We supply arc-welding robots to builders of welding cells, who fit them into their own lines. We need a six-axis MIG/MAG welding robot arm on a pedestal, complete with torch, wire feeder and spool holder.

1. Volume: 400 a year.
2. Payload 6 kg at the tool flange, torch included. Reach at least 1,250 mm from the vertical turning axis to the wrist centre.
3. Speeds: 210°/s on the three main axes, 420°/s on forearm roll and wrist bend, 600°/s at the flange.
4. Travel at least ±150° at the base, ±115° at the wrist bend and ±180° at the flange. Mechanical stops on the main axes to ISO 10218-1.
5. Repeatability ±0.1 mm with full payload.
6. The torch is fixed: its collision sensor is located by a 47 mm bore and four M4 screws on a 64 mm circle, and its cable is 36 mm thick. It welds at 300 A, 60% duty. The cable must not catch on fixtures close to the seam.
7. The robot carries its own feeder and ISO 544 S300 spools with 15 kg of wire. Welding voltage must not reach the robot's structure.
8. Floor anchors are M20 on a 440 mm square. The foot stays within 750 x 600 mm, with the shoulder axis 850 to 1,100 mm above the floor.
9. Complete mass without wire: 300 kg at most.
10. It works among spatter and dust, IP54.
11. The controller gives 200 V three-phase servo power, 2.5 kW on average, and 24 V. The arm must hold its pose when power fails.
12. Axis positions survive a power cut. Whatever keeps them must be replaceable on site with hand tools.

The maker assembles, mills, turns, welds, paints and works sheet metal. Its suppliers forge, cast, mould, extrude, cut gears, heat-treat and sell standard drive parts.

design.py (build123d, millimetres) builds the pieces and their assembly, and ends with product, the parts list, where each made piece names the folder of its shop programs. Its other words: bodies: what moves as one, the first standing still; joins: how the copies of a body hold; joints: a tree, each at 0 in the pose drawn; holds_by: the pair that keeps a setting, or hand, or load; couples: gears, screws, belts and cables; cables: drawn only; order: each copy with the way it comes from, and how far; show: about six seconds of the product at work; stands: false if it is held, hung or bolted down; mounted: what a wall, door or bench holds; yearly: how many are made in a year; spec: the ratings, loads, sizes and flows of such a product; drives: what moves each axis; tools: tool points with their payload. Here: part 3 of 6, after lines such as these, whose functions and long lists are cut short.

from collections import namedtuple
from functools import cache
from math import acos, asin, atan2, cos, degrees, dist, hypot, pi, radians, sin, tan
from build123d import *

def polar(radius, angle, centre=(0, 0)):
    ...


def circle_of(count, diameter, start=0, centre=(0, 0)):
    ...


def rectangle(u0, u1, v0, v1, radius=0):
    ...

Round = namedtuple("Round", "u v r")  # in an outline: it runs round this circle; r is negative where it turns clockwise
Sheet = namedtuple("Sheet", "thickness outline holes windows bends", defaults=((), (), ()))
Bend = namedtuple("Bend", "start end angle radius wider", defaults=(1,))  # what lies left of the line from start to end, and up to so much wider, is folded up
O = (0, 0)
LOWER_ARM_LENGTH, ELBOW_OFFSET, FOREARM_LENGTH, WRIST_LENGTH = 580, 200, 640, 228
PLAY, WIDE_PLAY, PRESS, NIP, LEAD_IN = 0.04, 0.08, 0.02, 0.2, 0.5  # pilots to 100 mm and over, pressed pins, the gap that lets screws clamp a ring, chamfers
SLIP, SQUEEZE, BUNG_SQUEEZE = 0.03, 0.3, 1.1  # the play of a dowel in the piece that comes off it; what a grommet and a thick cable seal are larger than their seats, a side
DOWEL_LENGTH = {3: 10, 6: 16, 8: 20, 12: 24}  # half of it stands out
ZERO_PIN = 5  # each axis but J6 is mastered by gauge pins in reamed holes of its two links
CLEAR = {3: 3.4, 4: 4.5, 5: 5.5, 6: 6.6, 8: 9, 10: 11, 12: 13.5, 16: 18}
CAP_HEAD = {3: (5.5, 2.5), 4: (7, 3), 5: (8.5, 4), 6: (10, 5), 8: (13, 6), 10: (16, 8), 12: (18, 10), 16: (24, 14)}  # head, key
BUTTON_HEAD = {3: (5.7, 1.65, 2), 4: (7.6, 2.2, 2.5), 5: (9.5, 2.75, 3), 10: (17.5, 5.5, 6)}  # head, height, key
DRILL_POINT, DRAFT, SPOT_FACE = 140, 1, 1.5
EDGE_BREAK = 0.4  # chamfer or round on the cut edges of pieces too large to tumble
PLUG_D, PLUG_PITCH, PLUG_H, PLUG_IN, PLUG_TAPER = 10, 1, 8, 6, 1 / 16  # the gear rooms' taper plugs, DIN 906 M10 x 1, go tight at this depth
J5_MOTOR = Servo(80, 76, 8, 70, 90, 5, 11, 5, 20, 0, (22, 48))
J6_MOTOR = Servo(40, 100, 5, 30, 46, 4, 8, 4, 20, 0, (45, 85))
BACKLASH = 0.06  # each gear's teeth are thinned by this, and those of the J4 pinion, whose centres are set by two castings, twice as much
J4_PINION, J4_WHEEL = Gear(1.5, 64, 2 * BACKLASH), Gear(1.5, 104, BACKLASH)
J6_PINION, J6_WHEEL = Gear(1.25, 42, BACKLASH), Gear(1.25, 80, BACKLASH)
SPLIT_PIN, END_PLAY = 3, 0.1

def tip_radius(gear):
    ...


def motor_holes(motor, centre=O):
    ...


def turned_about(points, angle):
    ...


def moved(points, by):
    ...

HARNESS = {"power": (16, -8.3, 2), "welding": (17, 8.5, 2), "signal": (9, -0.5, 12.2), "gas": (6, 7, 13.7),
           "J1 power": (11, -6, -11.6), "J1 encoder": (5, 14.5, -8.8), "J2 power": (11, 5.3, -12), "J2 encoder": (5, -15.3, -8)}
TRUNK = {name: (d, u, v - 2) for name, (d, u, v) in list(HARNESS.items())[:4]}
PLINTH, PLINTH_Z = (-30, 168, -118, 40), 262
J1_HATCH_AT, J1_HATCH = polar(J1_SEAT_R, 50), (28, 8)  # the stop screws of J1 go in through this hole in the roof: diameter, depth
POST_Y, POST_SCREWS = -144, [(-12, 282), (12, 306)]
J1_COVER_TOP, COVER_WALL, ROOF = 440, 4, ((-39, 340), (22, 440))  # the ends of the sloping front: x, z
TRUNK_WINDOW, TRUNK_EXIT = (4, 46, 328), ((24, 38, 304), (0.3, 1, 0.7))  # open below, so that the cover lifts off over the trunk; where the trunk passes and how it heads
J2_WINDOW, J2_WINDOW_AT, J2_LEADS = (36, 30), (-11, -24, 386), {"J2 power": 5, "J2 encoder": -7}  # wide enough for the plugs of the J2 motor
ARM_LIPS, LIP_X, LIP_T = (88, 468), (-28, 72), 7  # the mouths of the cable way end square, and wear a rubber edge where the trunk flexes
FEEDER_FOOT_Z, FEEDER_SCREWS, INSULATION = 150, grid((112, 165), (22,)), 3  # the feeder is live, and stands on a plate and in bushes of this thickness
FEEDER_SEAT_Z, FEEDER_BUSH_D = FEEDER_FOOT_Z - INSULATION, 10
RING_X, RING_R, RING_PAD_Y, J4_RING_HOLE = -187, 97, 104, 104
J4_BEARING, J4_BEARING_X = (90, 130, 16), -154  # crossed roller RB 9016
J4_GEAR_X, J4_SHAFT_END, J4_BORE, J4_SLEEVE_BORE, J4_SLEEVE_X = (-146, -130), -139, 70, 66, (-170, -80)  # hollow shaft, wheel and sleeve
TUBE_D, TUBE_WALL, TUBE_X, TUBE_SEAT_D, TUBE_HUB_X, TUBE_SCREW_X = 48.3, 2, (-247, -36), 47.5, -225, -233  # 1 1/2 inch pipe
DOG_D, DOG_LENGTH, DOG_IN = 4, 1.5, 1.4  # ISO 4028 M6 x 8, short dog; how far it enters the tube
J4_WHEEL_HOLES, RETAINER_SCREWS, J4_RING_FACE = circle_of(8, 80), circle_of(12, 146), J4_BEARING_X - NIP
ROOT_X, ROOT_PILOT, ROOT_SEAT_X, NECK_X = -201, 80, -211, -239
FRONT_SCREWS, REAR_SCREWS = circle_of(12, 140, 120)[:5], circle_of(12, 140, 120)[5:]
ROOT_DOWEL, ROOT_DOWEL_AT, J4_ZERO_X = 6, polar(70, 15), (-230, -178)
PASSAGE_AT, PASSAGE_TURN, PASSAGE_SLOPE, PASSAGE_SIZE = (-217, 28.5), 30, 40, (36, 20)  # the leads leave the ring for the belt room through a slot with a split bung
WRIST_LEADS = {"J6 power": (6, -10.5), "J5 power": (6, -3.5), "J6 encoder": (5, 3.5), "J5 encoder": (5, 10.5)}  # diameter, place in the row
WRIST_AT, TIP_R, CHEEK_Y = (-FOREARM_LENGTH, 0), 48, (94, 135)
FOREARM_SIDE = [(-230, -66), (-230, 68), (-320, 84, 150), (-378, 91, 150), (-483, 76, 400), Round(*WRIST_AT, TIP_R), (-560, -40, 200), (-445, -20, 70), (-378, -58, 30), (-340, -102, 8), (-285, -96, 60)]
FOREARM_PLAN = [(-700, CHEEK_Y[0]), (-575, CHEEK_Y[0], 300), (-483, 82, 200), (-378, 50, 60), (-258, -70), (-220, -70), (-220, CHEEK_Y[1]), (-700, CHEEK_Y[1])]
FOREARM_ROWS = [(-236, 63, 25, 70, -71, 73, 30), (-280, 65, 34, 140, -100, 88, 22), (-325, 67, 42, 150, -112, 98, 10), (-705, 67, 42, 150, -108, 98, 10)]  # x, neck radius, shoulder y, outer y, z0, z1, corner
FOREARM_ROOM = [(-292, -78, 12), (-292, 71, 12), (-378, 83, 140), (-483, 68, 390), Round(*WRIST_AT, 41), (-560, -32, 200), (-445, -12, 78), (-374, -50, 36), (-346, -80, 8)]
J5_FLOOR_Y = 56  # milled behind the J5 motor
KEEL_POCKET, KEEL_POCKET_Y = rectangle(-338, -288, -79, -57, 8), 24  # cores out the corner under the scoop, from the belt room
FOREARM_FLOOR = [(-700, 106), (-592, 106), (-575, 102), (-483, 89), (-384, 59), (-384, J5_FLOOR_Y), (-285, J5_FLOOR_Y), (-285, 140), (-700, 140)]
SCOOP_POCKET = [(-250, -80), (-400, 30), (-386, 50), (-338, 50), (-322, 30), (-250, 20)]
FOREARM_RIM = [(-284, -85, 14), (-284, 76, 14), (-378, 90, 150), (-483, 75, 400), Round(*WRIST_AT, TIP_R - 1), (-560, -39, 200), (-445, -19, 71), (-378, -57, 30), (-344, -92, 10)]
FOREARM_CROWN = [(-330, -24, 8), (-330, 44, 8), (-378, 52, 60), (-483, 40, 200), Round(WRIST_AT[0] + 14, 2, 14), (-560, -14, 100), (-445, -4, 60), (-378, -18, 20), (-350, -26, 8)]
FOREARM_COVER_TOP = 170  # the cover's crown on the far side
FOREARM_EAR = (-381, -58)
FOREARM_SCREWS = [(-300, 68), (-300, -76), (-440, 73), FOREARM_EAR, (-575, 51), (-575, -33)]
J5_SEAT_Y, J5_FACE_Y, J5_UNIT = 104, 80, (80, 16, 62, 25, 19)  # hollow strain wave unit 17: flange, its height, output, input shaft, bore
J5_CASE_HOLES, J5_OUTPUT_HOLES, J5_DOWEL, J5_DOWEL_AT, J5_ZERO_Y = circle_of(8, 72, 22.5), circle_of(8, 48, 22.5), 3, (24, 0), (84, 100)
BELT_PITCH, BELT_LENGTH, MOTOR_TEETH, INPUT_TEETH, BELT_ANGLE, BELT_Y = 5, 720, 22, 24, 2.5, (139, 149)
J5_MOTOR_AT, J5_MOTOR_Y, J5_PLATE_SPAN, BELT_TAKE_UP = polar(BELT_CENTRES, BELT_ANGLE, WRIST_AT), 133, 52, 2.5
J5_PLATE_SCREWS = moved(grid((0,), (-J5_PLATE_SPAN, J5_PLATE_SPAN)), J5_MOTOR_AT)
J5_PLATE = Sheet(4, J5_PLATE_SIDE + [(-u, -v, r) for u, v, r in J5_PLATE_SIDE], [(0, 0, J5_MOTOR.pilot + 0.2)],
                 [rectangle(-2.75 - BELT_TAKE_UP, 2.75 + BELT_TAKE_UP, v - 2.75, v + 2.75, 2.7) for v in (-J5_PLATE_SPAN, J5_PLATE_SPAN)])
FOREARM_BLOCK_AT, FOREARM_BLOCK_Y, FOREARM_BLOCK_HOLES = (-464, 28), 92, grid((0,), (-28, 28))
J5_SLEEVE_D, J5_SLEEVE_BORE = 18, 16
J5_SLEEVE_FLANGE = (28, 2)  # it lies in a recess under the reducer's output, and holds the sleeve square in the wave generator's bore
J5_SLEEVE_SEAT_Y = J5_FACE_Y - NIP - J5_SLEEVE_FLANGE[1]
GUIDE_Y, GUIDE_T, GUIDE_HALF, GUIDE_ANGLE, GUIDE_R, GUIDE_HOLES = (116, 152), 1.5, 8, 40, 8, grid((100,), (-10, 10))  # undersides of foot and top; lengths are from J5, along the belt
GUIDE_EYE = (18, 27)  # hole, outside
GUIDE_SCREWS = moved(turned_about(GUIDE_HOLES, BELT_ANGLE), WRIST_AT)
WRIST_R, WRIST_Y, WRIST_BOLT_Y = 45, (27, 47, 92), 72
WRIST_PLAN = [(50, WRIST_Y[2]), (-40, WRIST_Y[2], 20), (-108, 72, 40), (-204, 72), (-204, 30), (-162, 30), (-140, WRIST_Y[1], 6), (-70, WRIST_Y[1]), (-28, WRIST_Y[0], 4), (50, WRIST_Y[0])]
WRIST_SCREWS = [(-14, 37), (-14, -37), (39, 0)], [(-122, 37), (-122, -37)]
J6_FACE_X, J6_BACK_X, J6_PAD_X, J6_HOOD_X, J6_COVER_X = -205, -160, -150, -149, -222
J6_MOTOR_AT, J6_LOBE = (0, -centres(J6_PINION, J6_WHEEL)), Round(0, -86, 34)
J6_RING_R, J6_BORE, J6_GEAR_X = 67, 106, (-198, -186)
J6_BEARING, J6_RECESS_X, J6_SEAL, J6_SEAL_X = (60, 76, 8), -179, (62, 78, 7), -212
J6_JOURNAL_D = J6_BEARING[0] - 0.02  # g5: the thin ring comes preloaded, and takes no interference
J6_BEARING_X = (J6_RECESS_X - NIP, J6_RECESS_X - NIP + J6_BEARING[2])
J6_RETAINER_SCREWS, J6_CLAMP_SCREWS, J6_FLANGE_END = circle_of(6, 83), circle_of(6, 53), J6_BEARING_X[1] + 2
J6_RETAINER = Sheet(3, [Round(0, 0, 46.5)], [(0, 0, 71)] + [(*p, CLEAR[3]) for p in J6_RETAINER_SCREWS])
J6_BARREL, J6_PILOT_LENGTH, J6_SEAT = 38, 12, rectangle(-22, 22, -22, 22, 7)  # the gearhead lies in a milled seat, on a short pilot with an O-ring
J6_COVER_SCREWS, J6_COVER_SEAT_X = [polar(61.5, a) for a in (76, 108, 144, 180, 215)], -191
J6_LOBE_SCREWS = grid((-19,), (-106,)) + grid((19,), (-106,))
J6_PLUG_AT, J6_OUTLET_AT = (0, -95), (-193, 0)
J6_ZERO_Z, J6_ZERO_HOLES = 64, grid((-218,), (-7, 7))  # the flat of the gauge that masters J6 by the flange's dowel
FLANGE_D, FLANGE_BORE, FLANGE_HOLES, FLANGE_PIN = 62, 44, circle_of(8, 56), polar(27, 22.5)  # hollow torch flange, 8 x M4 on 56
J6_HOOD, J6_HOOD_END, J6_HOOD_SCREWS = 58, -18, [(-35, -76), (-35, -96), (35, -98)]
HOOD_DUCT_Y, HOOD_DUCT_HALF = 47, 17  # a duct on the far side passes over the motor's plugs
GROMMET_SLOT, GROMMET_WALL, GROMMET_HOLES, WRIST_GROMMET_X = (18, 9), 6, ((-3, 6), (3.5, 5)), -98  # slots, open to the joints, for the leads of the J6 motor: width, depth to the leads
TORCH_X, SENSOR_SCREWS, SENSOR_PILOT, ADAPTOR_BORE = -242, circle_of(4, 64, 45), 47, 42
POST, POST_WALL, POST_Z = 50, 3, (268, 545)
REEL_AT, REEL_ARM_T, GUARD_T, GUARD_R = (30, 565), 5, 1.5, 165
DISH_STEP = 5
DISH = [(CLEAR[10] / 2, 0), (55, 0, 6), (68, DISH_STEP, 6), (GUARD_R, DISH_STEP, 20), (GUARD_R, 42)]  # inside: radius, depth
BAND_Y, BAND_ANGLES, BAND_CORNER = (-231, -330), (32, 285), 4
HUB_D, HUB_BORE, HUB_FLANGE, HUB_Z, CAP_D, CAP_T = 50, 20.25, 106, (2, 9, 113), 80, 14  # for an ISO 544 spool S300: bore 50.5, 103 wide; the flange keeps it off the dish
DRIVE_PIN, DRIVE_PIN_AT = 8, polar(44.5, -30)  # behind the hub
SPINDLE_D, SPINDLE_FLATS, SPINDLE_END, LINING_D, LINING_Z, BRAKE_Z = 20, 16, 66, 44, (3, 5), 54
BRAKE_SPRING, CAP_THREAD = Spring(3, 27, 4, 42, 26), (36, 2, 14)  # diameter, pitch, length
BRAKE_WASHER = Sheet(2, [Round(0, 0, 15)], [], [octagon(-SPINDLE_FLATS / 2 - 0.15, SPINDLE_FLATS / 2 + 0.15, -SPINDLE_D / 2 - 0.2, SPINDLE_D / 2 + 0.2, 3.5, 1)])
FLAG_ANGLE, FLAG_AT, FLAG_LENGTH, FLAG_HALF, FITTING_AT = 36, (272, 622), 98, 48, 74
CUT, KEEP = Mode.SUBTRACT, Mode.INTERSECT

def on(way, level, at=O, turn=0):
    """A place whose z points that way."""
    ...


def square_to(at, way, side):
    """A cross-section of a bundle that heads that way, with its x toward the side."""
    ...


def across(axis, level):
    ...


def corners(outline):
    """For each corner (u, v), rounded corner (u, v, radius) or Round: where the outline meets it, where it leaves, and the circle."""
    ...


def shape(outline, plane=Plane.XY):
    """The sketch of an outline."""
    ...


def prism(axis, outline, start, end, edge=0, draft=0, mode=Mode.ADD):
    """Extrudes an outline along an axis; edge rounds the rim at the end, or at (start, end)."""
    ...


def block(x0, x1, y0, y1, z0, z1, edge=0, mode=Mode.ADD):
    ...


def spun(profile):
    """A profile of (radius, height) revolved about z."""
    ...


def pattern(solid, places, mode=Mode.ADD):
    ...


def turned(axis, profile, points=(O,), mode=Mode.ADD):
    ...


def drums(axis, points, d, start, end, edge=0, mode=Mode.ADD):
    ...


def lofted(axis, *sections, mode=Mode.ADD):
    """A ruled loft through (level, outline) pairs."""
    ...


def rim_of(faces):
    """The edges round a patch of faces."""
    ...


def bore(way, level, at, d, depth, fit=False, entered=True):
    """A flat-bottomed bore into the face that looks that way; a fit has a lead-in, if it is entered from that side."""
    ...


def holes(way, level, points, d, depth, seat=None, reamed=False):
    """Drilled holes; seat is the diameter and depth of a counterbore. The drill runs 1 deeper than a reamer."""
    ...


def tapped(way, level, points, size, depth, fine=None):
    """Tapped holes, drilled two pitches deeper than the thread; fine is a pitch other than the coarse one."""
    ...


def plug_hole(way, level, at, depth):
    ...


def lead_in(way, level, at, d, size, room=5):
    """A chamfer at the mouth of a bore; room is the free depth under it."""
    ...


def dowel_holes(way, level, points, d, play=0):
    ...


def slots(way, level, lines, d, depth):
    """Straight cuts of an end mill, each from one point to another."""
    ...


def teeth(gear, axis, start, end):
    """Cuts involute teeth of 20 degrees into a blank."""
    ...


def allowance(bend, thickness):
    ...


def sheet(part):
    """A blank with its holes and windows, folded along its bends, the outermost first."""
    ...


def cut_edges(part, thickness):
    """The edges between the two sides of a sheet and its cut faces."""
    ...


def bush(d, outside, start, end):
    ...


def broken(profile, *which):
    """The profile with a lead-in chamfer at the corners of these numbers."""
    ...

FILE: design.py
# the hollow shaft, its wheel and its sleeve are drawn along z, which stands for the forearm's x
J4_SHAFT = broken([(J4_SLEEVE_BORE / 2, ROOT_X - 9), ((ROOT_PILOT - PLAY) / 2, ROOT_X - 9), ((ROOT_PILOT - PLAY) / 2, ROOT_X), (78, ROOT_X), (78, RING_X - 2), (50, RING_X - 2),
                   (50, J4_BEARING_X - J4_BEARING[2]), (J4_BEARING[0] / 2, J4_BEARING_X - J4_BEARING[2]), (J4_BEARING[0] / 2, J4_SHAFT_END - NIP), (J4_BORE / 2, J4_SHAFT_END - NIP),
                   (J4_BORE / 2, J4_SLEEVE_X[0]), (J4_SLEEVE_BORE / 2, J4_SLEEVE_X[0])], 0, 1, 3, 4, 6, 8, 9)
J4_WHEEL_BLANK = broken([(J4_BEARING[0] / 2 + PLAY / 2, J4_BEARING_X), (51, J4_BEARING_X), (51, J4_GEAR_X[0]), (tip_radius(J4_WHEEL), J4_GEAR_X[0]), (tip_radius(J4_WHEEL), J4_GEAR_X[1]),
                         (J4_BORE / 2 + 0.5, J4_GEAR_X[1]), (J4_BORE / 2 + 0.5, J4_SHAFT_END), (J4_BEARING[0] / 2 + PLAY / 2, J4_SHAFT_END)], 0, 1, 4, 5)
J4_SLEEVE = broken(bush(J4_SLEEVE_BORE, J4_BORE - PLAY, *J4_SLEEVE_X), 0, 1, 2, 3)
TUBE_BORE = TUBE_D - 2 * TUBE_WALL
TUBE = broken([(TUBE_BORE / 2, TUBE_X[0]), ((TUBE_SEAT_D - PLAY) / 2, TUBE_X[0]), ((TUBE_SEAT_D - PLAY) / 2, TUBE_HUB_X + 2), (TUBE_D / 2, TUBE_HUB_X + 3), (TUBE_D / 2, TUBE_X[1]), (TUBE_BORE / 2, TUBE_X[1])], 0, 1, 4, 5)


def make_j4_shaft():
    with BuildPart() as part:
        turned("Z", J4_SHAFT)
        holes("+Z", RING_X - 2, REAR_SCREWS, CLEAR[6], 13, seat=(11, 6.5))
        tapped("+Z", RING_X - 2, FRONT_SCREWS, 6, 14)
        holes("+Z", RING_X - 2, [ROOT_DOWEL_AT], ROOT_DOWEL + SLIP, 13, reamed=True)
        tapped("+Z", J4_SHAFT_END - NIP, J4_WHEEL_HOLES, 5, 13)
    return part.part


def make_j4_wheel():
    with BuildPart() as part:
        turned("Z", J4_WHEEL_BLANK)
        teeth(J4_WHEEL, "Z", *J4_GEAR_X)
        holes("+Z", J4_GEAR_X[1], J4_WHEEL_HOLES, CLEAR[5], 10)
    return part.part


# both halves of a split pinion stand on z = 0, the gearhead's flange; between them lie the springs
def stack(split):
    """From the gearhead's flange to the washer that keeps the loose half on."""
    return split.fixed + split.loose + END_PLAY


def take_up(split):
    """The angle by which each half turns from the middle of its play onto the wheel's flank."""
    return degrees((split.gear.backlash + BACKLASH) / (split.gear.module * split.gear.teeth))


def spring_pockets(split, side):
    """The cuts for the springs: each bears on a square end, and has room for its free length toward that side."""
    spring, r = split.spring, split.cutter / 2
    wide, seat, end = spring.outer / 2 + 0.2, -side * (spring.fitted / 2 - r), side * (spring.free - spring.fitted / 2 + 1 - r)
    lines = [[(split.radius + u, seat), (split.radius + u, end)] for u in (r - wide, wide - r)] + [[(split.radius - wide, seat), (split.radius + wide, seat)]]
    return [turned_about(line, k * 360 / split.springs + (side - 1) * take_up(split)) for k in range(split.springs) for line in lines]


def split_pin_at(split):
    return polar(split.radius, 180 / split.springs)


def fixed_half_blank(split):
    top = stack(split)
    return broken([(split.pilot / 2, 0), (tip_radius(split.gear), 0), (tip_radius(split.gear), split.fixed), ((split.hub - PLAY) / 2, split.fixed), ((split.hub - PLAY) / 2, top), (split.pilot / 2, top)], 0, 2, 4)


def loose_half_blank(split):
    return broken(bush(split.hub, 2 * tip_radius(split.gear), split.fixed, split.fixed + split.loose), 0, 2, 3)


def split_washer(split):
    return Sheet(split.washer[1], [Round(0, 0, split.washer[0] / 2)], [(*p, CLEAR[split.screw]) for p in split.holes] + [(*polar(*split.setting), SPLIT_PIN + 0.6)])


def make_fixed_half(split):
    with BuildPart() as part:
        turned("Z", fixed_half_blank(split))
        teeth(split.gear, "Z", 0, split.fixed)
        holes("+Z", stack(split), split.holes, CLEAR[split.screw], stack(split) + 1)
        slots("+Z", split.fixed, spring_pockets(split, 1), split.cutter, split.spring.outer / 2 + 0.1)
        holes("+Z", split.fixed, [split_pin_at(split)], SPLIT_PIN, split.pin - split.loose, reamed=True)
        holes("+Z", split.fixed, [polar(*split.setting)], SPLIT_PIN, split.fixed + 0.5, reamed=True)
    return part.part


def make_loose_half(split):
    with BuildPart() as part:
        turned("Z", loose_half_blank(split))
        teeth(split.gear, "Z", split.fixed, split.fixed + split.loose)
        slots("-Z", split.fixed, spring_pockets(split, -1), split.cutter, split.spring.outer / 2 + 0.1)
        holes("-Z", split.fixed, [split_pin_at(split)], SPLIT_PIN + 0.6, split.loose + 1)
        holes("-Z", split.fixed, [polar(*split.setting)], SPLIT_PIN, split.loose + 0.5, reamed=True)
    return part.part


def make_split_washer(split):
    with BuildPart() as part:
        sheet(split_washer(split))
    return part.part


def make_spring(spring):
    with BuildPart() as part:
        turned("Z", bush(spring.outer - 2 * spring.wire, spring.outer, 0, spring.fitted))
    return part.part


def make_j4_sleeve():
    with BuildPart() as part:
        turned("Z", J4_SLEEVE)
    return part.part


def make_guide_tube():
    with BuildPart() as part:
        turned("Z", TUBE)
        holes("-Y", -TUBE_SEAT_D / 2, [(0, TUBE_SCREW_X)], DOG_D + 0.1, 3)
    return part.part


# ---------------------------------------------------------------- forearm
PASSAGE = Rot(PASSAGE_TURN, 0, 0) * Pos(PASSAGE_AT) * Rot(0, 0, -PASSAGE_SLOPE) * Rot(0, -90, 0)  # its z runs along the leads, into the belt room, and its x along their row
BUNG_Z, PASSAGE_SQUEEZE = (40, 50), 0.8


def passage(more, start, end):
    wide, high = PASSAGE_SIZE
    return extrude(shape([Round(side * (wide - high) / 2, 0, high / 2 + more) for side in (-1, 1)], across("Z", start)), end - start, dir=(0, 0, 1), mode=Mode.PRIVATE)


@cache
def forearm_casting():
    with BuildPart() as part:
        lofted("X", *[(x, [Round(0, 0, r), (ya, z0, 40), (y1, z0, corner), (y1, z1, corner), (ya, z1, 40)]) for x, r, ya, y1, z0, z1, corner in FOREARM_ROWS])
        prism("Y", FOREARM_SIDE, -80, 150, mode=KEEP)
        prism("Z", FOREARM_PLAN, -120, 120, mode=KEEP)
        fillet(rim_of(part.faces().filter_by(lambda face: abs(face.normal_at().Z) < 1e-6 and face.normal_at().Y < -0.5 and face.center().X < NECK_X - 30)), 3)
        with BuildPart(mode=Mode.PRIVATE) as root:
            turned("X", [(0, ROOT_X), (80, ROOT_X), (80, NECK_X, 3), (62.5, NECK_X, 12), (62, NECK_X - 16), (0, NECK_X - 16)])
            block(-270, ROOT_SEAT_X, -90, -66, -90, 90, mode=CUT)
            for u, v in FRONT_SCREWS:  # notches for the screw heads
                angle = degrees(atan2(v, u))
                prism("X", [Round(u, v, 5.5), polar(90, angle - 4), polar(90, angle + 4)], ROOT_SEAT_X, NECK_X - 16, mode=CUT)
        add(root.part)
        with BuildPart(mode=Mode.PRIVATE) as scoop:
            prism("Z", SCOOP_POCKET, -70, 70)
            prism("X", [Round(0, 0, 54), (55, -32, 6), (55, 58, 10)], -420, -240, mode=KEEP)
        add(scoop.part, mode=CUT)
        drums("Y", [FOREARM_EAR], 16, CHEEK_Y[1], CHEEK_Y[1] - 17, edge=5)
        prism("Z", rectangle(WRIST_AT[0] - 12, WRIST_AT[0] + 14, CHEEK_Y[0] + 1, CHEEK_Y[0] + 13, 2), TIP_R - 4, TIP_R + 3, edge=1.5)  # zero mark pad
        for side in (-1, 1):  # ribs from the root to the cheek
            prism("Y", [(NECK_X + 2, side * 60), (NECK_X - 40, side * 60), (NECK_X - 40, side * 72), (NECK_X + 2, side * 78)], 2, 8, edge=(2, 2))
        turned("X", [(0, ROOT_X + 1), (TUBE_BORE / 2, ROOT_X + 1), (TUBE_BORE / 2, TUBE_X[0] - 5, 4), (31, TUBE_X[0] - 5, 3), (31, -335), (0, -335)], mode=CUT)
        # the belt room and the way from the bore into it
        with BuildPart(mode=Mode.PRIVATE) as room:
            prism("Y", FOREARM_ROOM, 40, 138)
            prism("Z", FOREARM_FLOOR, -100, 100, mode=KEEP)
            lofted("X", (-245, rectangle(38, 74, -65, 62, 17)), (-280, rectangle(37, 127, -86, 69, 18)), (-310, rectangle(37, 127, -90, 74, 10)), (-326, rectangle(57, 126, -78, 72, 10)))
            turned("X", [(0, ROOT_X + 1), (37, ROOT_X + 1), (37, -217), (54, -217, 5), (54, -240, 5), (32, -240, 3), (29.5, TUBE_HUB_X), (0, TUBE_HUB_X)])
            block(-242, TUBE_HUB_X - 1, -7, 7, -60, -26, mode=CUT)  # rib for the tube's set screw
            for (x, z), side in zip(FOREARM_SCREWS, (1, -1)):
                prism("Y", [Round(x, z, 6), Round(x, z + side * 18, 6)], 108, 140, mode=CUT)
            drums("Y", FOREARM_SCREWS[2:], 12, 20, 140, mode=CUT)
            for (x, z), side in zip(J5_PLATE_SCREWS, (-1, 1)):
                prism("Y", rectangle(x - 8, x + 8, *sorted((z - side * 7, z + side * 50)), 5), 108, J5_MOTOR_Y, mode=CUT)
            drums("Y", moved(FOREARM_BLOCK_HOLES, FOREARM_BLOCK_AT), 12, 30, FOREARM_BLOCK_Y, mode=CUT)
            drums("Y", GUIDE_SCREWS, 11, 80, GUIDE_Y[0], mode=CUT)
            add(PASSAGE * passage(5, 34, BUNG_Z[1]), mode=CUT)
        add(room.part, mode=CUT)
        prism("Y", KEEL_POCKET, KEEL_POCKET_Y, J5_FLOOR_Y + 1, edge=(6, 0), mode=CUT)
        add(PASSAGE * passage(0, 16, BUNG_Z[1] + 1), mode=CUT)
    return part.part

def make_forearm():
    with BuildPart() as part:
        add(forearm_casting())
        bore("+X", ROOT_X, O, ROOT_PILOT, 10, fit=True)
        bore("+X", TUBE_HUB_X, O, TUBE_SEAT_D, TUBE_HUB_X - TUBE_X[0], fit=True)
        holes("-Z", -80, [(TUBE_SCREW_X, 0)], CLEAR[6], 40)
        tapped("-Z", -40, [(TUBE_SCREW_X, 0)], 6, 19)
        holes("+X", ROOT_X, FRONT_SCREWS, CLEAR[6], 11)
        tapped("+X", ROOT_X, REAR_SCREWS, 6, 17)
        dowel_holes("+X", ROOT_X, [ROOT_DOWEL_AT], ROOT_DOWEL)
        holes("+Y", 80, [(J4_ZERO_X[0], 0)], ZERO_PIN, 10, reamed=True)
        holes("-Z", -TIP_R, [(WRIST_AT[0], J5_ZERO_Y[1])], ZERO_PIN, 7, reamed=True)
        bore("+Y", CHEEK_Y[1], WRIST_AT, J5_UNIT[0] + 3, CHEEK_Y[1] - J5_SEAT_Y)
        bore("+Y", J5_SEAT_Y, WRIST_AT, J5_UNIT[2] + 2, 11, fit=True)
        tapped("+Y", J5_SEAT_Y, moved(J5_CASE_HOLES, WRIST_AT), 4, 12)
        tapped("+Y", CHEEK_Y[1], FOREARM_SCREWS, 4, 11)
        tapped("+Y", J5_MOTOR_Y, J5_PLATE_SCREWS, 5, 12)
        tapped("+Y", FOREARM_BLOCK_Y, moved(FOREARM_BLOCK_HOLES, FOREARM_BLOCK_AT), 5, 10)
        tapped("+Y", GUIDE_Y[0], GUIDE_SCREWS, 4, 10)
    return part.part


def inset(outline, by):
    """An anticlockwise outline moved inward."""
    return [Round(c.u, c.v, c.r - by) for _, _, c in corners(outline)]


@cache
def forearm_cover_outside():
    y = CHEEK_Y[1]
    with BuildPart() as part:
        lofted("Y", (y, FOREARM_RIM), (y + 6, inset(FOREARM_RIM, 0.5)), (FOREARM_COVER_TOP, FOREARM_CROWN))
        turned("Y", [(0, y), (8, y), (7.5, y + 6), (0, y + 6)], [FOREARM_EAR])
        turned("Y", [(0, y + 6), (5, y + 6), (6.5, FOREARM_COVER_TOP), (0, FOREARM_COVER_TOP)], FOREARM_SCREWS, CUT)
    return part.part


@cache
def forearm_cover_casting():
    y = CHEEK_Y[1]
    with BuildPart() as part:
        add(forearm_cover_outside())
        with BuildPart(mode=Mode.PRIVATE) as room:
            lofted("Y", (y - 1, inset(FOREARM_RIM, 5)), (y + 5, inset(FOREARM_RIM, 5.5)), (FOREARM_COVER_TOP - COVER_WALL, inset(FOREARM_CROWN, 1)))
            turned("Y", [(0, y - 2), (9, y - 2), (10.5, FOREARM_COVER_TOP), (0, FOREARM_COVER_TOP)], FOREARM_SCREWS, CUT)
        add(room.part, mode=CUT)
    return part.part


def make_forearm_cover():
    with BuildPart() as part:
        add(forearm_cover_casting())
        holes("-Y", CHEEK_Y[1], FOREARM_SCREWS, CLEAR[4], 7)
    return part.part


def make_j5_motor_plate():
    with BuildPart() as part:
        sheet(J5_PLATE)
        tapped("+Z", J5_PLATE.thickness, motor_holes(J5_MOTOR), J5_MOTOR.screw, J5_PLATE.thickness + 2)
    return part.part


J5_SLEEVE = broken([(J5_SLEEVE_BORE / 2 + 1.5, 68), (11 - PLAY / 2, 68), (11 - PLAY / 2, J5_SLEEVE_SEAT_Y), (J5_SLEEVE_FLANGE[0] / 2, J5_SLEEVE_SEAT_Y), (J5_SLEEVE_FLANGE[0] / 2, J5_FACE_Y - NIP),
                    (J5_SLEEVE_D / 2, J5_FACE_Y - NIP), (J5_SLEEVE_D / 2, BELT_Y[1]), (J5_SLEEVE_BORE / 2, BELT_Y[1]), (J5_SLEEVE_BORE / 2, 72)], 1, 4)


def make_j5_sleeve():
    with BuildPart() as part:
        turned("Z", J5_SLEEVE)
    return part.part


GUIDE_KNEE, GUIDE_RAMP = 88, (GUIDE_Y[1] - GUIDE_Y[0]) / sin(radians(GUIDE_ANGLE))
GUIDE_TOP = GUIDE_KNEE - GUIDE_RAMP * cos(radians(GUIDE_ANGLE))  # where the ramp ends
GUIDE_UP, GUIDE_DOWN = (r * tan(radians(GUIDE_ANGLE / 2)) - radians(GUIDE_ANGLE / 2) * (GUIDE_R + GUIDE_T / 2) for r in (GUIDE_R + GUIDE_T, GUIDE_R))  # from each corner of the underside to its bend line
GUIDE_AXIS = GUIDE_KNEE - GUIDE_RAMP + 2 * (GUIDE_UP + GUIDE_DOWN) - GUIDE_TOP  # where J5 lies in the flat
GUIDE = Sheet(GUIDE_T, [(106, -15, 3), (106, 15, 3), (94, 15, 2), (94, GUIDE_HALF), (GUIDE_AXIS + 22, GUIDE_HALF, 6), Round(GUIDE_AXIS, 0, GUIDE_EYE[1] / 2), (GUIDE_AXIS + 22, -GUIDE_HALF, 6), (94, -GUIDE_HALF), (94, -15, 2)],
              [(*p, CLEAR[4]) for p in GUIDE_HOLES] + [(GUIDE_AXIS, 0, GUIDE_EYE[0])], [],
              [Bend((u, -GUIDE_HALF), (u, GUIDE_HALF), angle, GUIDE_R, GUIDE_EYE[1] / 2) for u, angle in ((GUIDE_KNEE - GUIDE_RAMP + 2 * GUIDE_UP + GUIDE_DOWN, -GUIDE_ANGLE), (GUIDE_KNEE + GUIDE_UP, GUIDE_ANGLE))])


def make_lead_guide():
    with BuildPart() as part:
        sheet(GUIDE)
    return part.part


# ---------------------------------------------------------------- wrist
WRIST_GROMMET = on("-Z", -WRIST_R, (WRIST_GROMMET_X, WRIST_Y[1] + GROMMET_SLOT[1]), 180)  # z out of the wall, y away from the slot's mouth
HOOD_GROMMET = on("+Y", HOOD_DUCT_Y, (J6_HOOD_X, J6_MOTOR_AT[1]), -90) * Rot(-DRAFT, 0, 0) * Pos(0, GROMMET_SLOT[1])


def grommet_slot(more, below):
    half = GROMMET_SLOT[0] / 2 + more
    return [(-half, -GROMMET_SLOT[1] - below), (half, -GROMMET_SLOT[1] - below), (half, 6 + more, 6), (-half, 6 + more, 6)]


def slot_for_grommet(place):
    add(place * extrude(shape(grommet_slot(0, 3), across("Z", 1)), GROMMET_WALL + 2, dir=(0, 0, -1), mode=Mode.PRIVATE), mode=CUT)


J6_OUTLINE = [Round(0, 0, J6_RING_R), (-36, -58, 6), J6_LOBE, (36, -58, 6)]


@cache
def wrist_casting():
    y, z = J6_MOTOR_AT
    with BuildPart() as part:
        prism("Y", [Round(0, 0, WRIST_R), (-210, WRIST_R), (-210, -WRIST_R)], 0, 100)
        prism("Z", WRIST_PLAN, -50, 50, mode=KEEP)
        prism("X", J6_OUTLINE, J6_FACE_X, J6_FACE_X + 10, edge=2)
        turned("X", [(0, J6_FACE_X + 5), (58, J6_FACE_X + 5), (57, -178, 4), (46, -172, 4), (45, J6_BACK_X, 2), (0, J6_BACK_X)])
        prism("X", [(-32, -40), Round(*J6_LOBE[:2], J6_LOBE.r - 0.5), (32, -40)], J6_FACE_X + 5, J6_PAD_X - 8)
        prism("X", [(-30, -46, 4), (-42, -58, 5), (-42, -103, 5), (-26, -112, 8), (26, -112, 8), (HOOD_DUCT_Y + 2, -105, 5), (HOOD_DUCT_Y + 2, -44), (30, -44)], J6_PAD_X - 16, J6_HOOD_X)
        prism("X", moved(J6_SEAT, J6_MOTOR_AT), J6_PAD_X, J6_HOOD_X, mode=CUT)
        drums("X", [polar(49, a) for a in (87, 125, 162, 198)], 13, -190, J6_BACK_X + 2, edge=2)  # ribs
        drums("X", J6_COVER_SCREWS, 9, J6_FACE_X + 5, J6_COVER_SEAT_X + SPOT_FACE)
        prism("X", rectangle(30, 73, -WRIST_R - 2, WRIST_R + 2, 2), J6_FACE_X + 1, J6_FACE_X + 6, edge=1)  # lip at the arm's end
        prism("Y", [(J6_FACE_X + 5, 40), (J6_BACK_X - 2, 40), (J6_BACK_X - 2, WRIST_R + 4, 3), (J6_FACE_X + 5, WRIST_R + 9)], 29, 35, edge=(1.5, 1.5))  # rib beside it
        # the cable room
        with BuildPart(mode=Mode.PRIVATE) as room:
            prism("Y", [Round(0, 0, WRIST_R - 6), (-128, WRIST_R - 6, 6), (-128, 6 - WRIST_R, 6)], 0, 80)
            prism("Z", [(50, 0), (50, WRIST_BOLT_Y - 2), (-92, WRIST_BOLT_Y - 2), (-110, 66), (-140, 66), (-140, 0)], -50, 50, mode=KEEP)
            drums("Y", WRIST_SCREWS[0] + WRIST_SCREWS[1], 10, -1, 90, mode=CUT)
        add(room.part, mode=CUT)
        slot_for_grommet(WRIST_GROMMET)
    return part.part


def make_wrist_body():
    with BuildPart() as part:
        add(wrist_casting())
        bore("+Y", WRIST_Y[2], O, J5_UNIT[2], WRIST_Y[2] - J5_FACE_Y, fit=True)
        bore("+Y", J5_FACE_Y, O, J5_SLEEVE_FLANGE[0] + 1, J5_FACE_Y - J5_SLEEVE_SEAT_Y)
        bore("+Y", J5_SLEEVE_SEAT_Y, O, 22, 9, fit=True)
        holes("-Y", WRIST_BOLT_Y - 2, J5_OUTPUT_HOLES, CLEAR[4], 11, seat=(8, 2))
        tapped("-Y", WRIST_Y[0], WRIST_SCREWS[0], 3, 8)
        tapped("-Y", WRIST_Y[1], WRIST_SCREWS[1], 3, 8)
        bore("-X", J6_FACE_X, O, J6_BORE, 23, fit=True)
        bore("-X", J6_FACE_X + 23, O, 94, J6_RECESS_X - J6_FACE_X - 23)
        bore("-X", J6_RECESS_X, O, J6_BEARING[1], J6_BEARING[2] - NIP, fit=True)
        bore("-X", J6_BEARING_X[1], O, 68, 17)
        tapped("-X", J6_RECESS_X, J6_RETAINER_SCREWS, 3, 8)
        bore("-X", J6_FACE_X, J6_MOTOR_AT, 58, 23)
        bore("-X", J6_FACE_X + 23, J6_MOTOR_AT, J6_BARREL + 2, J6_PAD_X - J6_PILOT_LENGTH - J6_FACE_X - 23)
        bore("-X", J6_PAD_X - J6_PILOT_LENGTH, J6_MOTOR_AT, J6_BARREL, J6_PILOT_LENGTH + 3, fit=True, entered=False)
        lead_in("+X", J6_PAD_X, J6_MOTOR_AT, J6_BARREL, 1)
        holes("+X", J6_COVER_SEAT_X + 17, J6_COVER_SCREWS, CLEAR[4], 32, seat=(9.5, 17))
        tapped("-X", J6_FACE_X, J6_LOBE_SCREWS, 3, 9)
        tapped("+X", J6_PAD_X, motor_holes(J6_MOTOR, J6_MOTOR_AT), 4, 11)
        tapped("+X", J6_HOOD_X, J6_HOOD_SCREWS, 4, 10)
        dowel_holes("+Y", J5_FACE_Y, [J5_DOWEL_AT], J5_DOWEL)
        plug_hole("+Y", 72, J6_OUTLET_AT, 21)
        holes("-Z", -WRIST_R, [(0, J5_ZERO_Y[0])], ZERO_PIN, 7, reamed=True)
    return part.part


WRIST_COVER_T, WRIST_COVER_BEND = 1.5, degrees(atan2(20, 42))
WRIST_COVER_SLOPE = hypot(20, 42)
WRIST_COVER = Sheet(WRIST_COVER_T, [Round(0, 0, WRIST_R), (-134.8, WRIST_R, 2), (-134.8, -WRIST_R, 2)],
                    [(*p, CLEAR[3]) for p in WRIST_SCREWS[0]] + [(x - 4.8, z, CLEAR[3] + 0.6) for x, z in WRIST_SCREWS[1]], [],
                    [Bend((-28.1 - WRIST_COVER_SLOPE, -WRIST_R), (-28.1 - WRIST_COVER_SLOPE, WRIST_R), WRIST_COVER_BEND, 4),
                     Bend((-28.1, -WRIST_R), (-28.1, WRIST_R), -WRIST_COVER_BEND, 4)])


def make_wrist_cover():
    with BuildPart() as part:
        sheet(WRIST_COVER)
    return part.part


@cache
def j6_cover_casting():
    with BuildPart() as part:
        prism("X", J6_OUTLINE, J6_FACE_X, J6_FACE_X - 6, edge=2)
        turned("X", [(0, J6_COVER_X), (J6_RING_R - 1, J6_COVER_X, 2), (J6_RING_R - 0.5, J6_FACE_X - 3), (0, J6_FACE_X - 3)])
        turned("X", broken([(0, J6_FACE_X), ((J6_BORE - WIDE_PLAY) / 2, J6_FACE_X), ((J6_BORE - WIDE_PLAY) / 2, J6_FACE_X + 3), (0, J6_FACE_X + 3)], 2))
        drums("X", [J6_PLUG_AT], 24, J6_FACE_X - 3, J6_FACE_X - 10)
        prism("Z", rectangle(J6_COVER_X - 3, J6_COVER_X + 8, -13, 13, 2), J6_ZERO_Z, J6_RING_R, mode=CUT)
    return part.part


def make_j6_cover():
    with BuildPart() as part:
        add(j6_cover_casting())
        bore("+X", J6_FACE_X + 3, O, 85, J6_FACE_X + 3 - J6_SEAL_X)
        bore("+X", J6_SEAL_X, O, J6_SEAL[1], J6_SEAL[2] + 1, fit=True)
        bore("+X", J6_SEAL_X - J6_SEAL[2] - 1, O, FLANGE_D + 2, 3)
        tapped("+X", J6_FACE_X, J6_COVER_SCREWS, 4, 12)
        holes("+X", J6_FACE_X, J6_LOBE_SCREWS, CLEAR[3], 7)
        tapped("+X", J6_FACE_X, [J6_PLUG_AT], 10, 13)
        holes("+Z", J6_ZERO_Z, J6_ZERO_HOLES, 3, 7, reamed=True)
    return part.part


def j6_hood_section(wall):
    y, z = J6_MOTOR_AT
    half = J6_HOOD / 2 - wall
    return rectangle(y - half, y + half, z - half, z + half, 9 - wall)


@cache
def j6_hood_outside():
    z = J6_MOTOR_AT[1]
    with BuildPart() as part:
        prism("X", j6_hood_section(0), J6_HOOD_X, J6_HOOD_END, edge=6, draft=DRAFT)
        prism("X", [(-41, -102, 5), (20, -102), (26, -104), (HOOD_DUCT_Y, -104, 5), (HOOD_DUCT_Y, -48.5, 5), (20, -48.5), (0, -60), (-41, -60, 5)], J6_HOOD_X, J6_HOOD_X + 6, draft=DRAFT)
        prism("X", rectangle(0, HOOD_DUCT_Y, z - HOOD_DUCT_HALF, z + HOOD_DUCT_HALF, 7), J6_HOOD_X, J6_HOOD_END - 20, edge=4, draft=DRAFT)
    return part.part


@cache
def j6_hood_casting():
    z = J6_MOTOR_AT[1]
    with BuildPart() as part:
        add(j6_hood_outside())
        prism("X", j6_hood_section(COVER_WALL), J6_HOOD_X, J6_HOOD_END - COVER_WALL, edge=2, draft=DRAFT, mode=CUT)
        prism("X", rectangle(0, HOOD_DUCT_Y - GROMMET_WALL, z - HOOD_DUCT_HALF + COVER_WALL, z + HOOD_DUCT_HALF - COVER_WALL, 3), J6_HOOD_X, J6_HOOD_END - 20 - COVER_WALL, draft=DRAFT, mode=CUT)
        slot_for_grommet(HOOD_GROMMET)
    return part.part


def make_j6_motor_cover():
    with BuildPart() as part:
        add(j6_hood_casting())
        holes("-X", J6_HOOD_X, J6_HOOD_SCREWS, CLEAR[4], 7)
    return part.part


# the flange and the adaptor are drawn along z, which stands for the wrist's x
J6_FLANGE = broken([(FLANGE_BORE / 2, -WRIST_LENGTH), (FLANGE_D / 2, -WRIST_LENGTH), (FLANGE_D / 2, J6_SEAL_X + 2), (32.5, J6_SEAL_X + 2), (32.5, J6_GEAR_X[0]), (tip_radius(J6_WHEEL), J6_GEAR_X[0]),
                    (tip_radius(J6_WHEEL), J6_GEAR_X[1]), (32.5, J6_GEAR_X[1]), (32.5, J6_BEARING_X[0]), (J6_JOURNAL_D / 2, J6_BEARING_X[0]), (J6_JOURNAL_D / 2, J6_FLANGE_END),
                    (FLANGE_BORE / 2, J6_FLANGE_END)], 0, 1, 6, 10, 11)
J6_CLAMP = broken([(FLANGE_BORE / 2, J6_FLANGE_END + NIP), (J6_BEARING[0] / 2 + PLAY, J6_FLANGE_END + NIP), (J6_BEARING[0] / 2 + PLAY, J6_BEARING_X[1]), (33, J6_BEARING_X[1]), (33, J6_BACK_X), (FLANGE_BORE / 2, J6_BACK_X)], 0, 2, 4, 5)
ADAPTOR = broken([(ADAPTOR_BORE / 2, TORCH_X - 3), ((SENSOR_PILOT - PLAY) / 2, TORCH_X - 3), ((SENSOR_PILOT - PLAY) / 2, TORCH_X), (38, TORCH_X), (38, -231), (36, -231), (36, -224), ((FLANGE_D + PLAY) / 2, -224),
                  ((FLANGE_D + PLAY) / 2, -WRIST_LENGTH), (ADAPTOR_BORE / 2, -WRIST_LENGTH)], 0, 1, 3, 4, 7)


def make_j6_flange():
    with BuildPart() as part:
        turned("Z", J6_FLANGE)
        teeth(J6_WHEEL, "Z", *J6_GEAR_X)
        tapped("-Z", -WRIST_LENGTH, FLANGE_HOLES, 4, 9)
        holes("-Z", -WRIST_LENGTH, [FLANGE_PIN], 4, 8, reamed=True)
        holes("-Z", J6_GEAR_X[0], J6_RETAINER_SCREWS, 6.5, J6_GEAR_X[1] - J6_GEAR_X[0] + 1)
        tapped("+Z", J6_FLANGE_END, J6_CLAMP_SCREWS, 3, 8)
    return part.part


def make_j6_retainer():
    with BuildPart() as part:
        sheet(J6_RETAINER)
    return part.part


def make_j6_clamp_ring():
    with BuildPart() as part:
        turned("Z", J6_CLAMP)
        holes("+Z", J6_BACK_X, J6_CLAMP_SCREWS, CLEAR[3], 10, seat=(6, 3.5))
    return part.part


def make_torch_adaptor():
    with BuildPart() as part:
        turned("Z", ADAPTOR)
        holes("-Z", TORCH_X, FLANGE_HOLES[::2], CLEAR[4], 14, seat=(8, 5))
        holes("-Z", TORCH_X, [FLANGE_PIN], 4 + SLIP, 14.5, reamed=True)
        tapped("-Z", TORCH_X, SENSOR_SCREWS, 4, 10)
    return part.part


# ---------------------------------------------------------------- reel holder
def make_reel_post():
    with BuildPart() as part:
        prism("Z", rectangle(-POST / 2, POST / 2, POST_Y - POST, POST_Y, 4), *POST_Z)
        prism("Z", rectangle(POST_WALL - POST / 2, POST / 2 - POST_WALL, POST_Y - POST + POST_WALL, POST_Y - POST_WALL, 1), *POST_Z, mode=CUT)
        holes("+Y", POST_Y, POST_SCREWS, CLEAR[8], POST_WALL + 1)
        holes("-Y", POST_Y - POST, POST_SCREWS, 14, POST_WALL + 1)
    return part.part


def from_flag(point):
    """A point of the turret's side view, measured from the flag's bend and square to it."""
    return polar(dist(point, FLAG_AT), degrees(atan2(point[1] - FLAG_AT[1], point[0] - FLAG_AT[0])) - FLAG_ANGLE)


REEL_ARM = Sheet(REEL_ARM_T, [(*from_flag((-34, 498)), 8), from_flag((20, 500)), (-12, -FLAG_HALF), (FLAG_LENGTH, -FLAG_HALF, 6), (FLAG_LENGTH, FLAG_HALF, 6), (-12, FLAG_HALF), from_flag((20, 596)), (*from_flag((-34, 582)), 8)],
                 [(*from_flag(REEL_AT), CLEAR[10])], [], [Bend((0, FLAG_HALF), (0, -FLAG_HALF), 90, 8)])
FLAG_FACE = REEL_ARM.bends[0].radius + REEL_ARM_T - allowance(REEL_ARM.bends[0], REEL_ARM_T) / 2


def make_reel_arm():
    with BuildPart() as part:
        sheet(REEL_ARM)
        fillet(cut_edges(part, REEL_ARM_T), EDGE_BREAK)
        tapped("+X", FLAG_FACE, [(0, FITTING_AT)], 12, REEL_ARM_T + 4)
    return part.part


def make_guard_dish():
    with BuildPart() as part:
        back = [(GUARD_R + GUARD_T, 42), (GUARD_R + GUARD_T, DISH_STEP - GUARD_T, 20 + GUARD_T), (68.3, DISH_STEP - GUARD_T, 6 - GUARD_T), (55.3, -GUARD_T, 6 + GUARD_T), (DISH[0][0], -GUARD_T)]
        turned("Z", DISH + back)
        fillet(part.faces().sort_by(Axis.Z)[-1].edges(), EDGE_BREAK)
    return part.part


def make_guard_band():
    with BuildPart() as part:
        revolve(shape(rectangle(GUARD_R + GUARD_T, GUARD_R + 2 * GUARD_T, 0, BAND_Y[0] - BAND_Y[1]), Plane.XZ), Axis.Z, BAND_ANGLES[1] - BAND_ANGLES[0])
        fillet(part.edges().filter_by(lambda edge: abs(edge.length - GUARD_T) < 0.01), BAND_CORNER)
        fillet(cut_edges(part, GUARD_T), EDGE_BREAK)
    return part.part


SPINDLE = broken([(0, 0), (LINING_D / 2, 0), (LINING_D / 2, LINING_Z[0]), (SPINDLE_D / 2, LINING_Z[0]), (SPINDLE_D / 2, SPINDLE_END), (0, SPINDLE_END)], 1, 4)
THREAD_Z, THREAD_CORE = HUB_Z[2] - 4, CAP_THREAD[0] - CAP_THREAD[1]  # the thread starts behind a recess for its run-out
HUB = broken([(HUB_BORE / 2, LINING_Z[1]), (LINING_D / 2 + 1, LINING_Z[1]), (LINING_D / 2 + 1, HUB_Z[0]), (HUB_FLANGE / 2, HUB_Z[0]), (HUB_FLANGE / 2, HUB_Z[1]), (HUB_D / 2, HUB_Z[1]), (HUB_D / 2, HUB_Z[2]),
              (CAP_THREAD[0] / 2 + 0.5, HUB_Z[2]), (CAP_THREAD[0] / 2 + 0.5, THREAD_Z), (THREAD_CORE / 2, THREAD_Z), (THREAD_CORE / 2, BRAKE_Z), (HUB_BORE / 2, BRAKE_Z)], 4, 6)
CAP_TIP = HUB_Z[2] - CAP_THREAD[2]
HUB_THREAD_END = CAP_TIP - 5
CAP = broken([(0, CAP_TIP), (CAP_THREAD[0] / 2, CAP_TIP), (CAP_THREAD[0] / 2, HUB_Z[2]), (CAP_D / 2, HUB_Z[2]), (CAP_D / 2, HUB_Z[2] + CAP_T), (0, HUB_Z[2] + CAP_T)], 1, 3, 4)
BRAKE_TOP = BRAKE_Z + BRAKE_WASHER.thickness + BRAKE_SPRING.fitted


def make_reel_spindle():
    with BuildPart() as part:
        turned("Z", SPINDLE)
        tapped("-Z", 0, [O], 10, 22)
        tapped("+Z", SPINDLE_END, [O], 8, 24)
        slots("+Z", SPINDLE_END, [[(u, -8), (u, 8)] for u in (-SPINDLE_FLATS / 2 - 4, SPINDLE_FLATS / 2 + 4)], 8, SPINDLE_END - BRAKE_Z + 3)
    return part.part


def make_reel_hub():
    with BuildPart() as part:
        turned("Z", HUB)
        drums("Z", [O], CAP_THREAD[0], HUB_THREAD_END, THREAD_Z, mode=CUT)
        holes("-Z", HUB_Z[0], [DRIVE_PIN_AT], DRIVE_PIN - 0.05, HUB_Z[1], reamed=True)
    return part.part


def make_reel_cap():
    with BuildPart() as part:
        turned("Z", CAP)
    return part.part


def make_brake_washer():
    with BuildPart() as part:
        sheet(BRAKE_WASHER)
    return part.part


# ---------------------------------------------------------------- bought parts: outer and mounting sizes
def hex_socket(across_flats, top, depth):
    prism("Z", circle_of(6, across_flats / cos(radians(30))), top - depth, top, mode=CUT)


def socket_heads(way, level, points, d, height):
    """The heads of screws that come with a bought unit."""
    with BuildPart(mode=Mode.PRIVATE) as head:
        drums("Z", [O], d, -height, 0, edge=0.08 * d)
        hex_socket(d / 2, 0, 0.3 * d)
    pattern(head.part, [on(way, level, p) for p in points])


def shank(size, length):
    end = 0.1 * size
    return [(0, -length), (size / 2 - end, -length), (size / 2, end - length), (size / 2, 0)]


@cache
def make_screw(standard, size, length):
    with BuildPart() as part:
        if standard == "ISO4762":
            head, key = CAP_HEAD[size]
            turned("Z", shank(size, length) + [(head / 2, 0), (head / 2, 0.9 * size), (0.45 * head, size), (0, size)])
            hex_socket(key, size, 0.55 * size)
        elif standard == "ISO7380":
            head, height, key = BUTTON_HEAD[size]
            turned("Z", shank(size, length) + [(head / 2, 0), (head / 2, 0.15 * height), (0.36 * head, height, 0.3 * size), (0, height)])
            hex_socket(key, height, 0.6 * height)
        elif standard == "DIN906":  # the thread is drawn plain where it is engaged, and goes on widening above the mouth
            proud = length - PLUG_IN
            turned("Z", shank(size, PLUG_IN) + [((size + proud * PLUG_TAPER) / 2, proud), (0, proud)])
            hex_socket(size / 2, proud, length / 2)
        else:
            dog = [(0, -length), (DOG_D / 2, -length), (DOG_D / 2, DOG_LENGTH - length), *shank(size, length - DOG_LENGTH)[1:]]
            turned("Z", (dog if standard == "ISO4028" else shank(size, length)) + [(0, 0)])
            hex_socket(size / 2, 0, size / 2)
    return part.part


def make_foot_nut():
    with BuildPart() as part:
        prism("Z", circle_of(6, 24 / cos(radians(30))), 0, 14.8)
        turned("Z", [(8, 0), (12, 0), (15, 2.4), (15, 12.4), (12, 14.8), (8, 14.8)], mode=KEEP)
    return part.part


def make_ring(d, outside, width):
    """A washer or a sleeve."""
    with BuildPart() as part:
        turned("Z", bush(d, outside, 0, width))
    return part.part


@cache
def make_dowel(d, length):
    with BuildPart() as part:
        turned("Z", [(0, 0), (0.4 * d, 0), (d / 2, 0.1 * d), (d / 2, length - 0.1 * d), (0.4 * d, length), (0, length)])
    return part.part


def make_diamond_pin(d, shank):
    """Its head bears only across x, the line to the round pin or pilot that it goes with."""
    length, r, seat = DOWEL_LENGTH[d], d / 2, (shank + PRESS) / 2
    with BuildPart() as part:
        turned("Z", broken([(0, 0), (seat, 0), (seat, length / 2), (r, length / 2), (r, length), (0, length)], 1, 4))
        for side in (-1, 1):
            prism("Z", [(side * u, v) for u, v in ((r / 4, r + 0.1), (0.75 * r, 0), (r / 4, -r - 0.1), (r + 1, -r - 0.1), (r + 1, r + 0.1))], length / 2, length, mode=CUT)
    return part.part


def make_inner_race(bearing):
    d, outside, width = bearing
    with BuildPart() as part:
        turned("Z", broken(bush(d, d + 0.3 * (outside - d), 0, width), 0, 3))
        turned("Z", bush(d + 2, d + 0.7 * (outside - d) - 0.1, 0.5, width - 0.5))  # the cage
        turned("Z", bush(d, d + 0.8 * (outside - d), 0.3 * width, 0.7 * width))  # the rollers or balls, in the outer ring's track
    return part.part


def make_outer_race(bearing):
    d, outside, width = bearing
    with BuildPart() as part:
        turned("Z", broken(bush(d + 0.7 * (outside - d), outside, 0, width), 1, 2))
        turned("Z", bush(d, d + 0.8 * (outside - d) + 0.04, 0.3 * width - 0.02, 0.7 * width + 0.02), mode=CUT)
    return part.part


def make_lip_seal(d, outside, width):
    r, big = d / 2 - 0.3, outside / 2 + 0.12  # lip and rubber case as moulded
    with BuildPart() as part:
        turned("Z", [(r + 1, 0), (big, 0), (big, width), (big - 1.5, width), (big - 1.5, 1.5), (r + 2.5, 1.5), (r + 2.5, width - 1), (r, width - 1), (r, width - 3)])
    return part.part


def make_grommet():
    with BuildPart() as part:
        prism("Z", grommet_slot(SQUEEZE, SQUEEZE), -GROMMET_WALL, 0)
        for z in (0, -GROMMET_WALL - 2):
            prism("Z", grommet_slot(2, 0), z, z + 2)
        for u, d in GROMMET_HOLES:
            drums("Z", [(u, 0)], d, -GROMMET_WALL - 2, 2, mode=CUT)
    return part.part

def make_trunk_seal():
    x0, x1, top = TRUNK_WINDOW
    outline = lambda more, foot: [(x0 - more, foot), (x1 + more, foot), (x1 + more, top + more, 8), (x0 - more, top + more, 8)]
    with BuildPart() as part:
        prism("Y", outline(BUNG_SQUEEZE, PLINTH_Z - BUNG_SQUEEZE), PLINTH[3] - COVER_WALL, PLINTH[3])
        for y in (PLINTH[3], PLINTH[3] - COVER_WALL - 3):
            prism("Y", outline(2.5, PLINTH_Z), y, y + 3)
        for d, u, v in TRUNK.values():
            add(square_to(*TRUNK_EXIT, "+X") * Pos(u, v) * spun(bush(0, d, -30, 30)), mode=CUT)
    return part.part


def make_j2_lead_seal():
    outline = lambda more: rectangle(-J2_WINDOW[1] / 2 - more, J2_WINDOW[1] / 2 + more, -J2_WINDOW[0] / 2 - more, J2_WINDOW[0] / 2 + more, 12 + more)
    with BuildPart() as part:
        prism("Z", outline(3), 0, 3, edge=1.5)
        prism("Z", outline(SQUEEZE), -COVER_WALL - 3, 0)
        prism("Z", outline(0.8), -COVER_WALL - 3, -COVER_WALL - 0.3)
        for name, v in J2_LEADS.items():
            drums("Z", [(0, v)], HARNESS[name][0], -COVER_WALL - 3, 3, mode=CUT)
    return part.part


def make_bung():
    with BuildPart() as part:
        add(passage(PASSAGE_SQUEEZE, *BUNG_Z))
        for d, u in WRIST_LEADS.values():
            drums("Z", [(u, 0)], d, *BUNG_Z, mode=CUT)
    return part.part


def make_eye_bush():
    """In the eye of the lead guide, whose underside is z = 0. It is narrower than the J5 sleeve, and keeps the leads off its rim."""
    r, seat = J5_SLEEVE_BORE / 2 - 1, GUIDE_EYE[0] / 2 + SQUEEZE
    with BuildPart() as part:
        turned("Z", [(r, -1, 1), (seat + 1.2, -1), (seat + 1.2, 0), (seat, 0), (seat, GUIDE_T), (seat + 1.5, GUIDE_T), (seat + 1.5, GUIDE_T + 1), (r, GUIDE_T + 1, 2.4)])
    return part.part


def make_hatch_plug():
    r, wall = J1_HATCH[0] / 2, J1_HATCH[1]
    with BuildPart() as part:
        turned("Z", [(0, -wall - 3), (r + 0.8, -wall - 3), (r + 0.8, -wall - 0.3), (r + SQUEEZE, -wall - 0.3), (r + SQUEEZE, 0), (r + 3, 0), (r + 3, 3, 1.5), (0, 3)])
    return part.part


def make_edge_guard():
    """On a lip that ends at z = 0, with its outer face on y = 0."""
    half = (LIP_X[1] - LIP_X[0]) / 2 - 6
    with BuildPart() as part:
        prism("X", [(-LIP_T - 2, -12), (2, -12), (2, 3, 4), (-LIP_T - 2, 3, 4)], -half, half)
        block(-half, half, SQUEEZE - LIP_T, -SQUEEZE, -12, 0, mode=CUT)
    return part.part


def make_cable_tie():
    """Round the guide, whose underside is z = 0, and the two leads on it."""
    top = GUIDE_T + 6
    with BuildPart() as part:
        for more, mode in ((1, Mode.ADD), (0, CUT)):
            half = GUIDE_HALF + more
            prism("X", [(-half, -more), (half, -more), (half, GUIDE_T + more), (5.5 + more, top + more, 2), (-5.5 - more, top + more, 2), (-half, GUIDE_T + more)], -1.8, 1.8, mode=mode)
    return part.part


def make_feeder_bush():
    with BuildPart() as part:
        turned("Z", [(3.2, -5.5), (FEEDER_BUSH_D / 2, -5.5), (FEEDER_BUSH_D / 2, 0), (9, 0), (9, INSULATION), (3.2, INSULATION)])
    return part.part
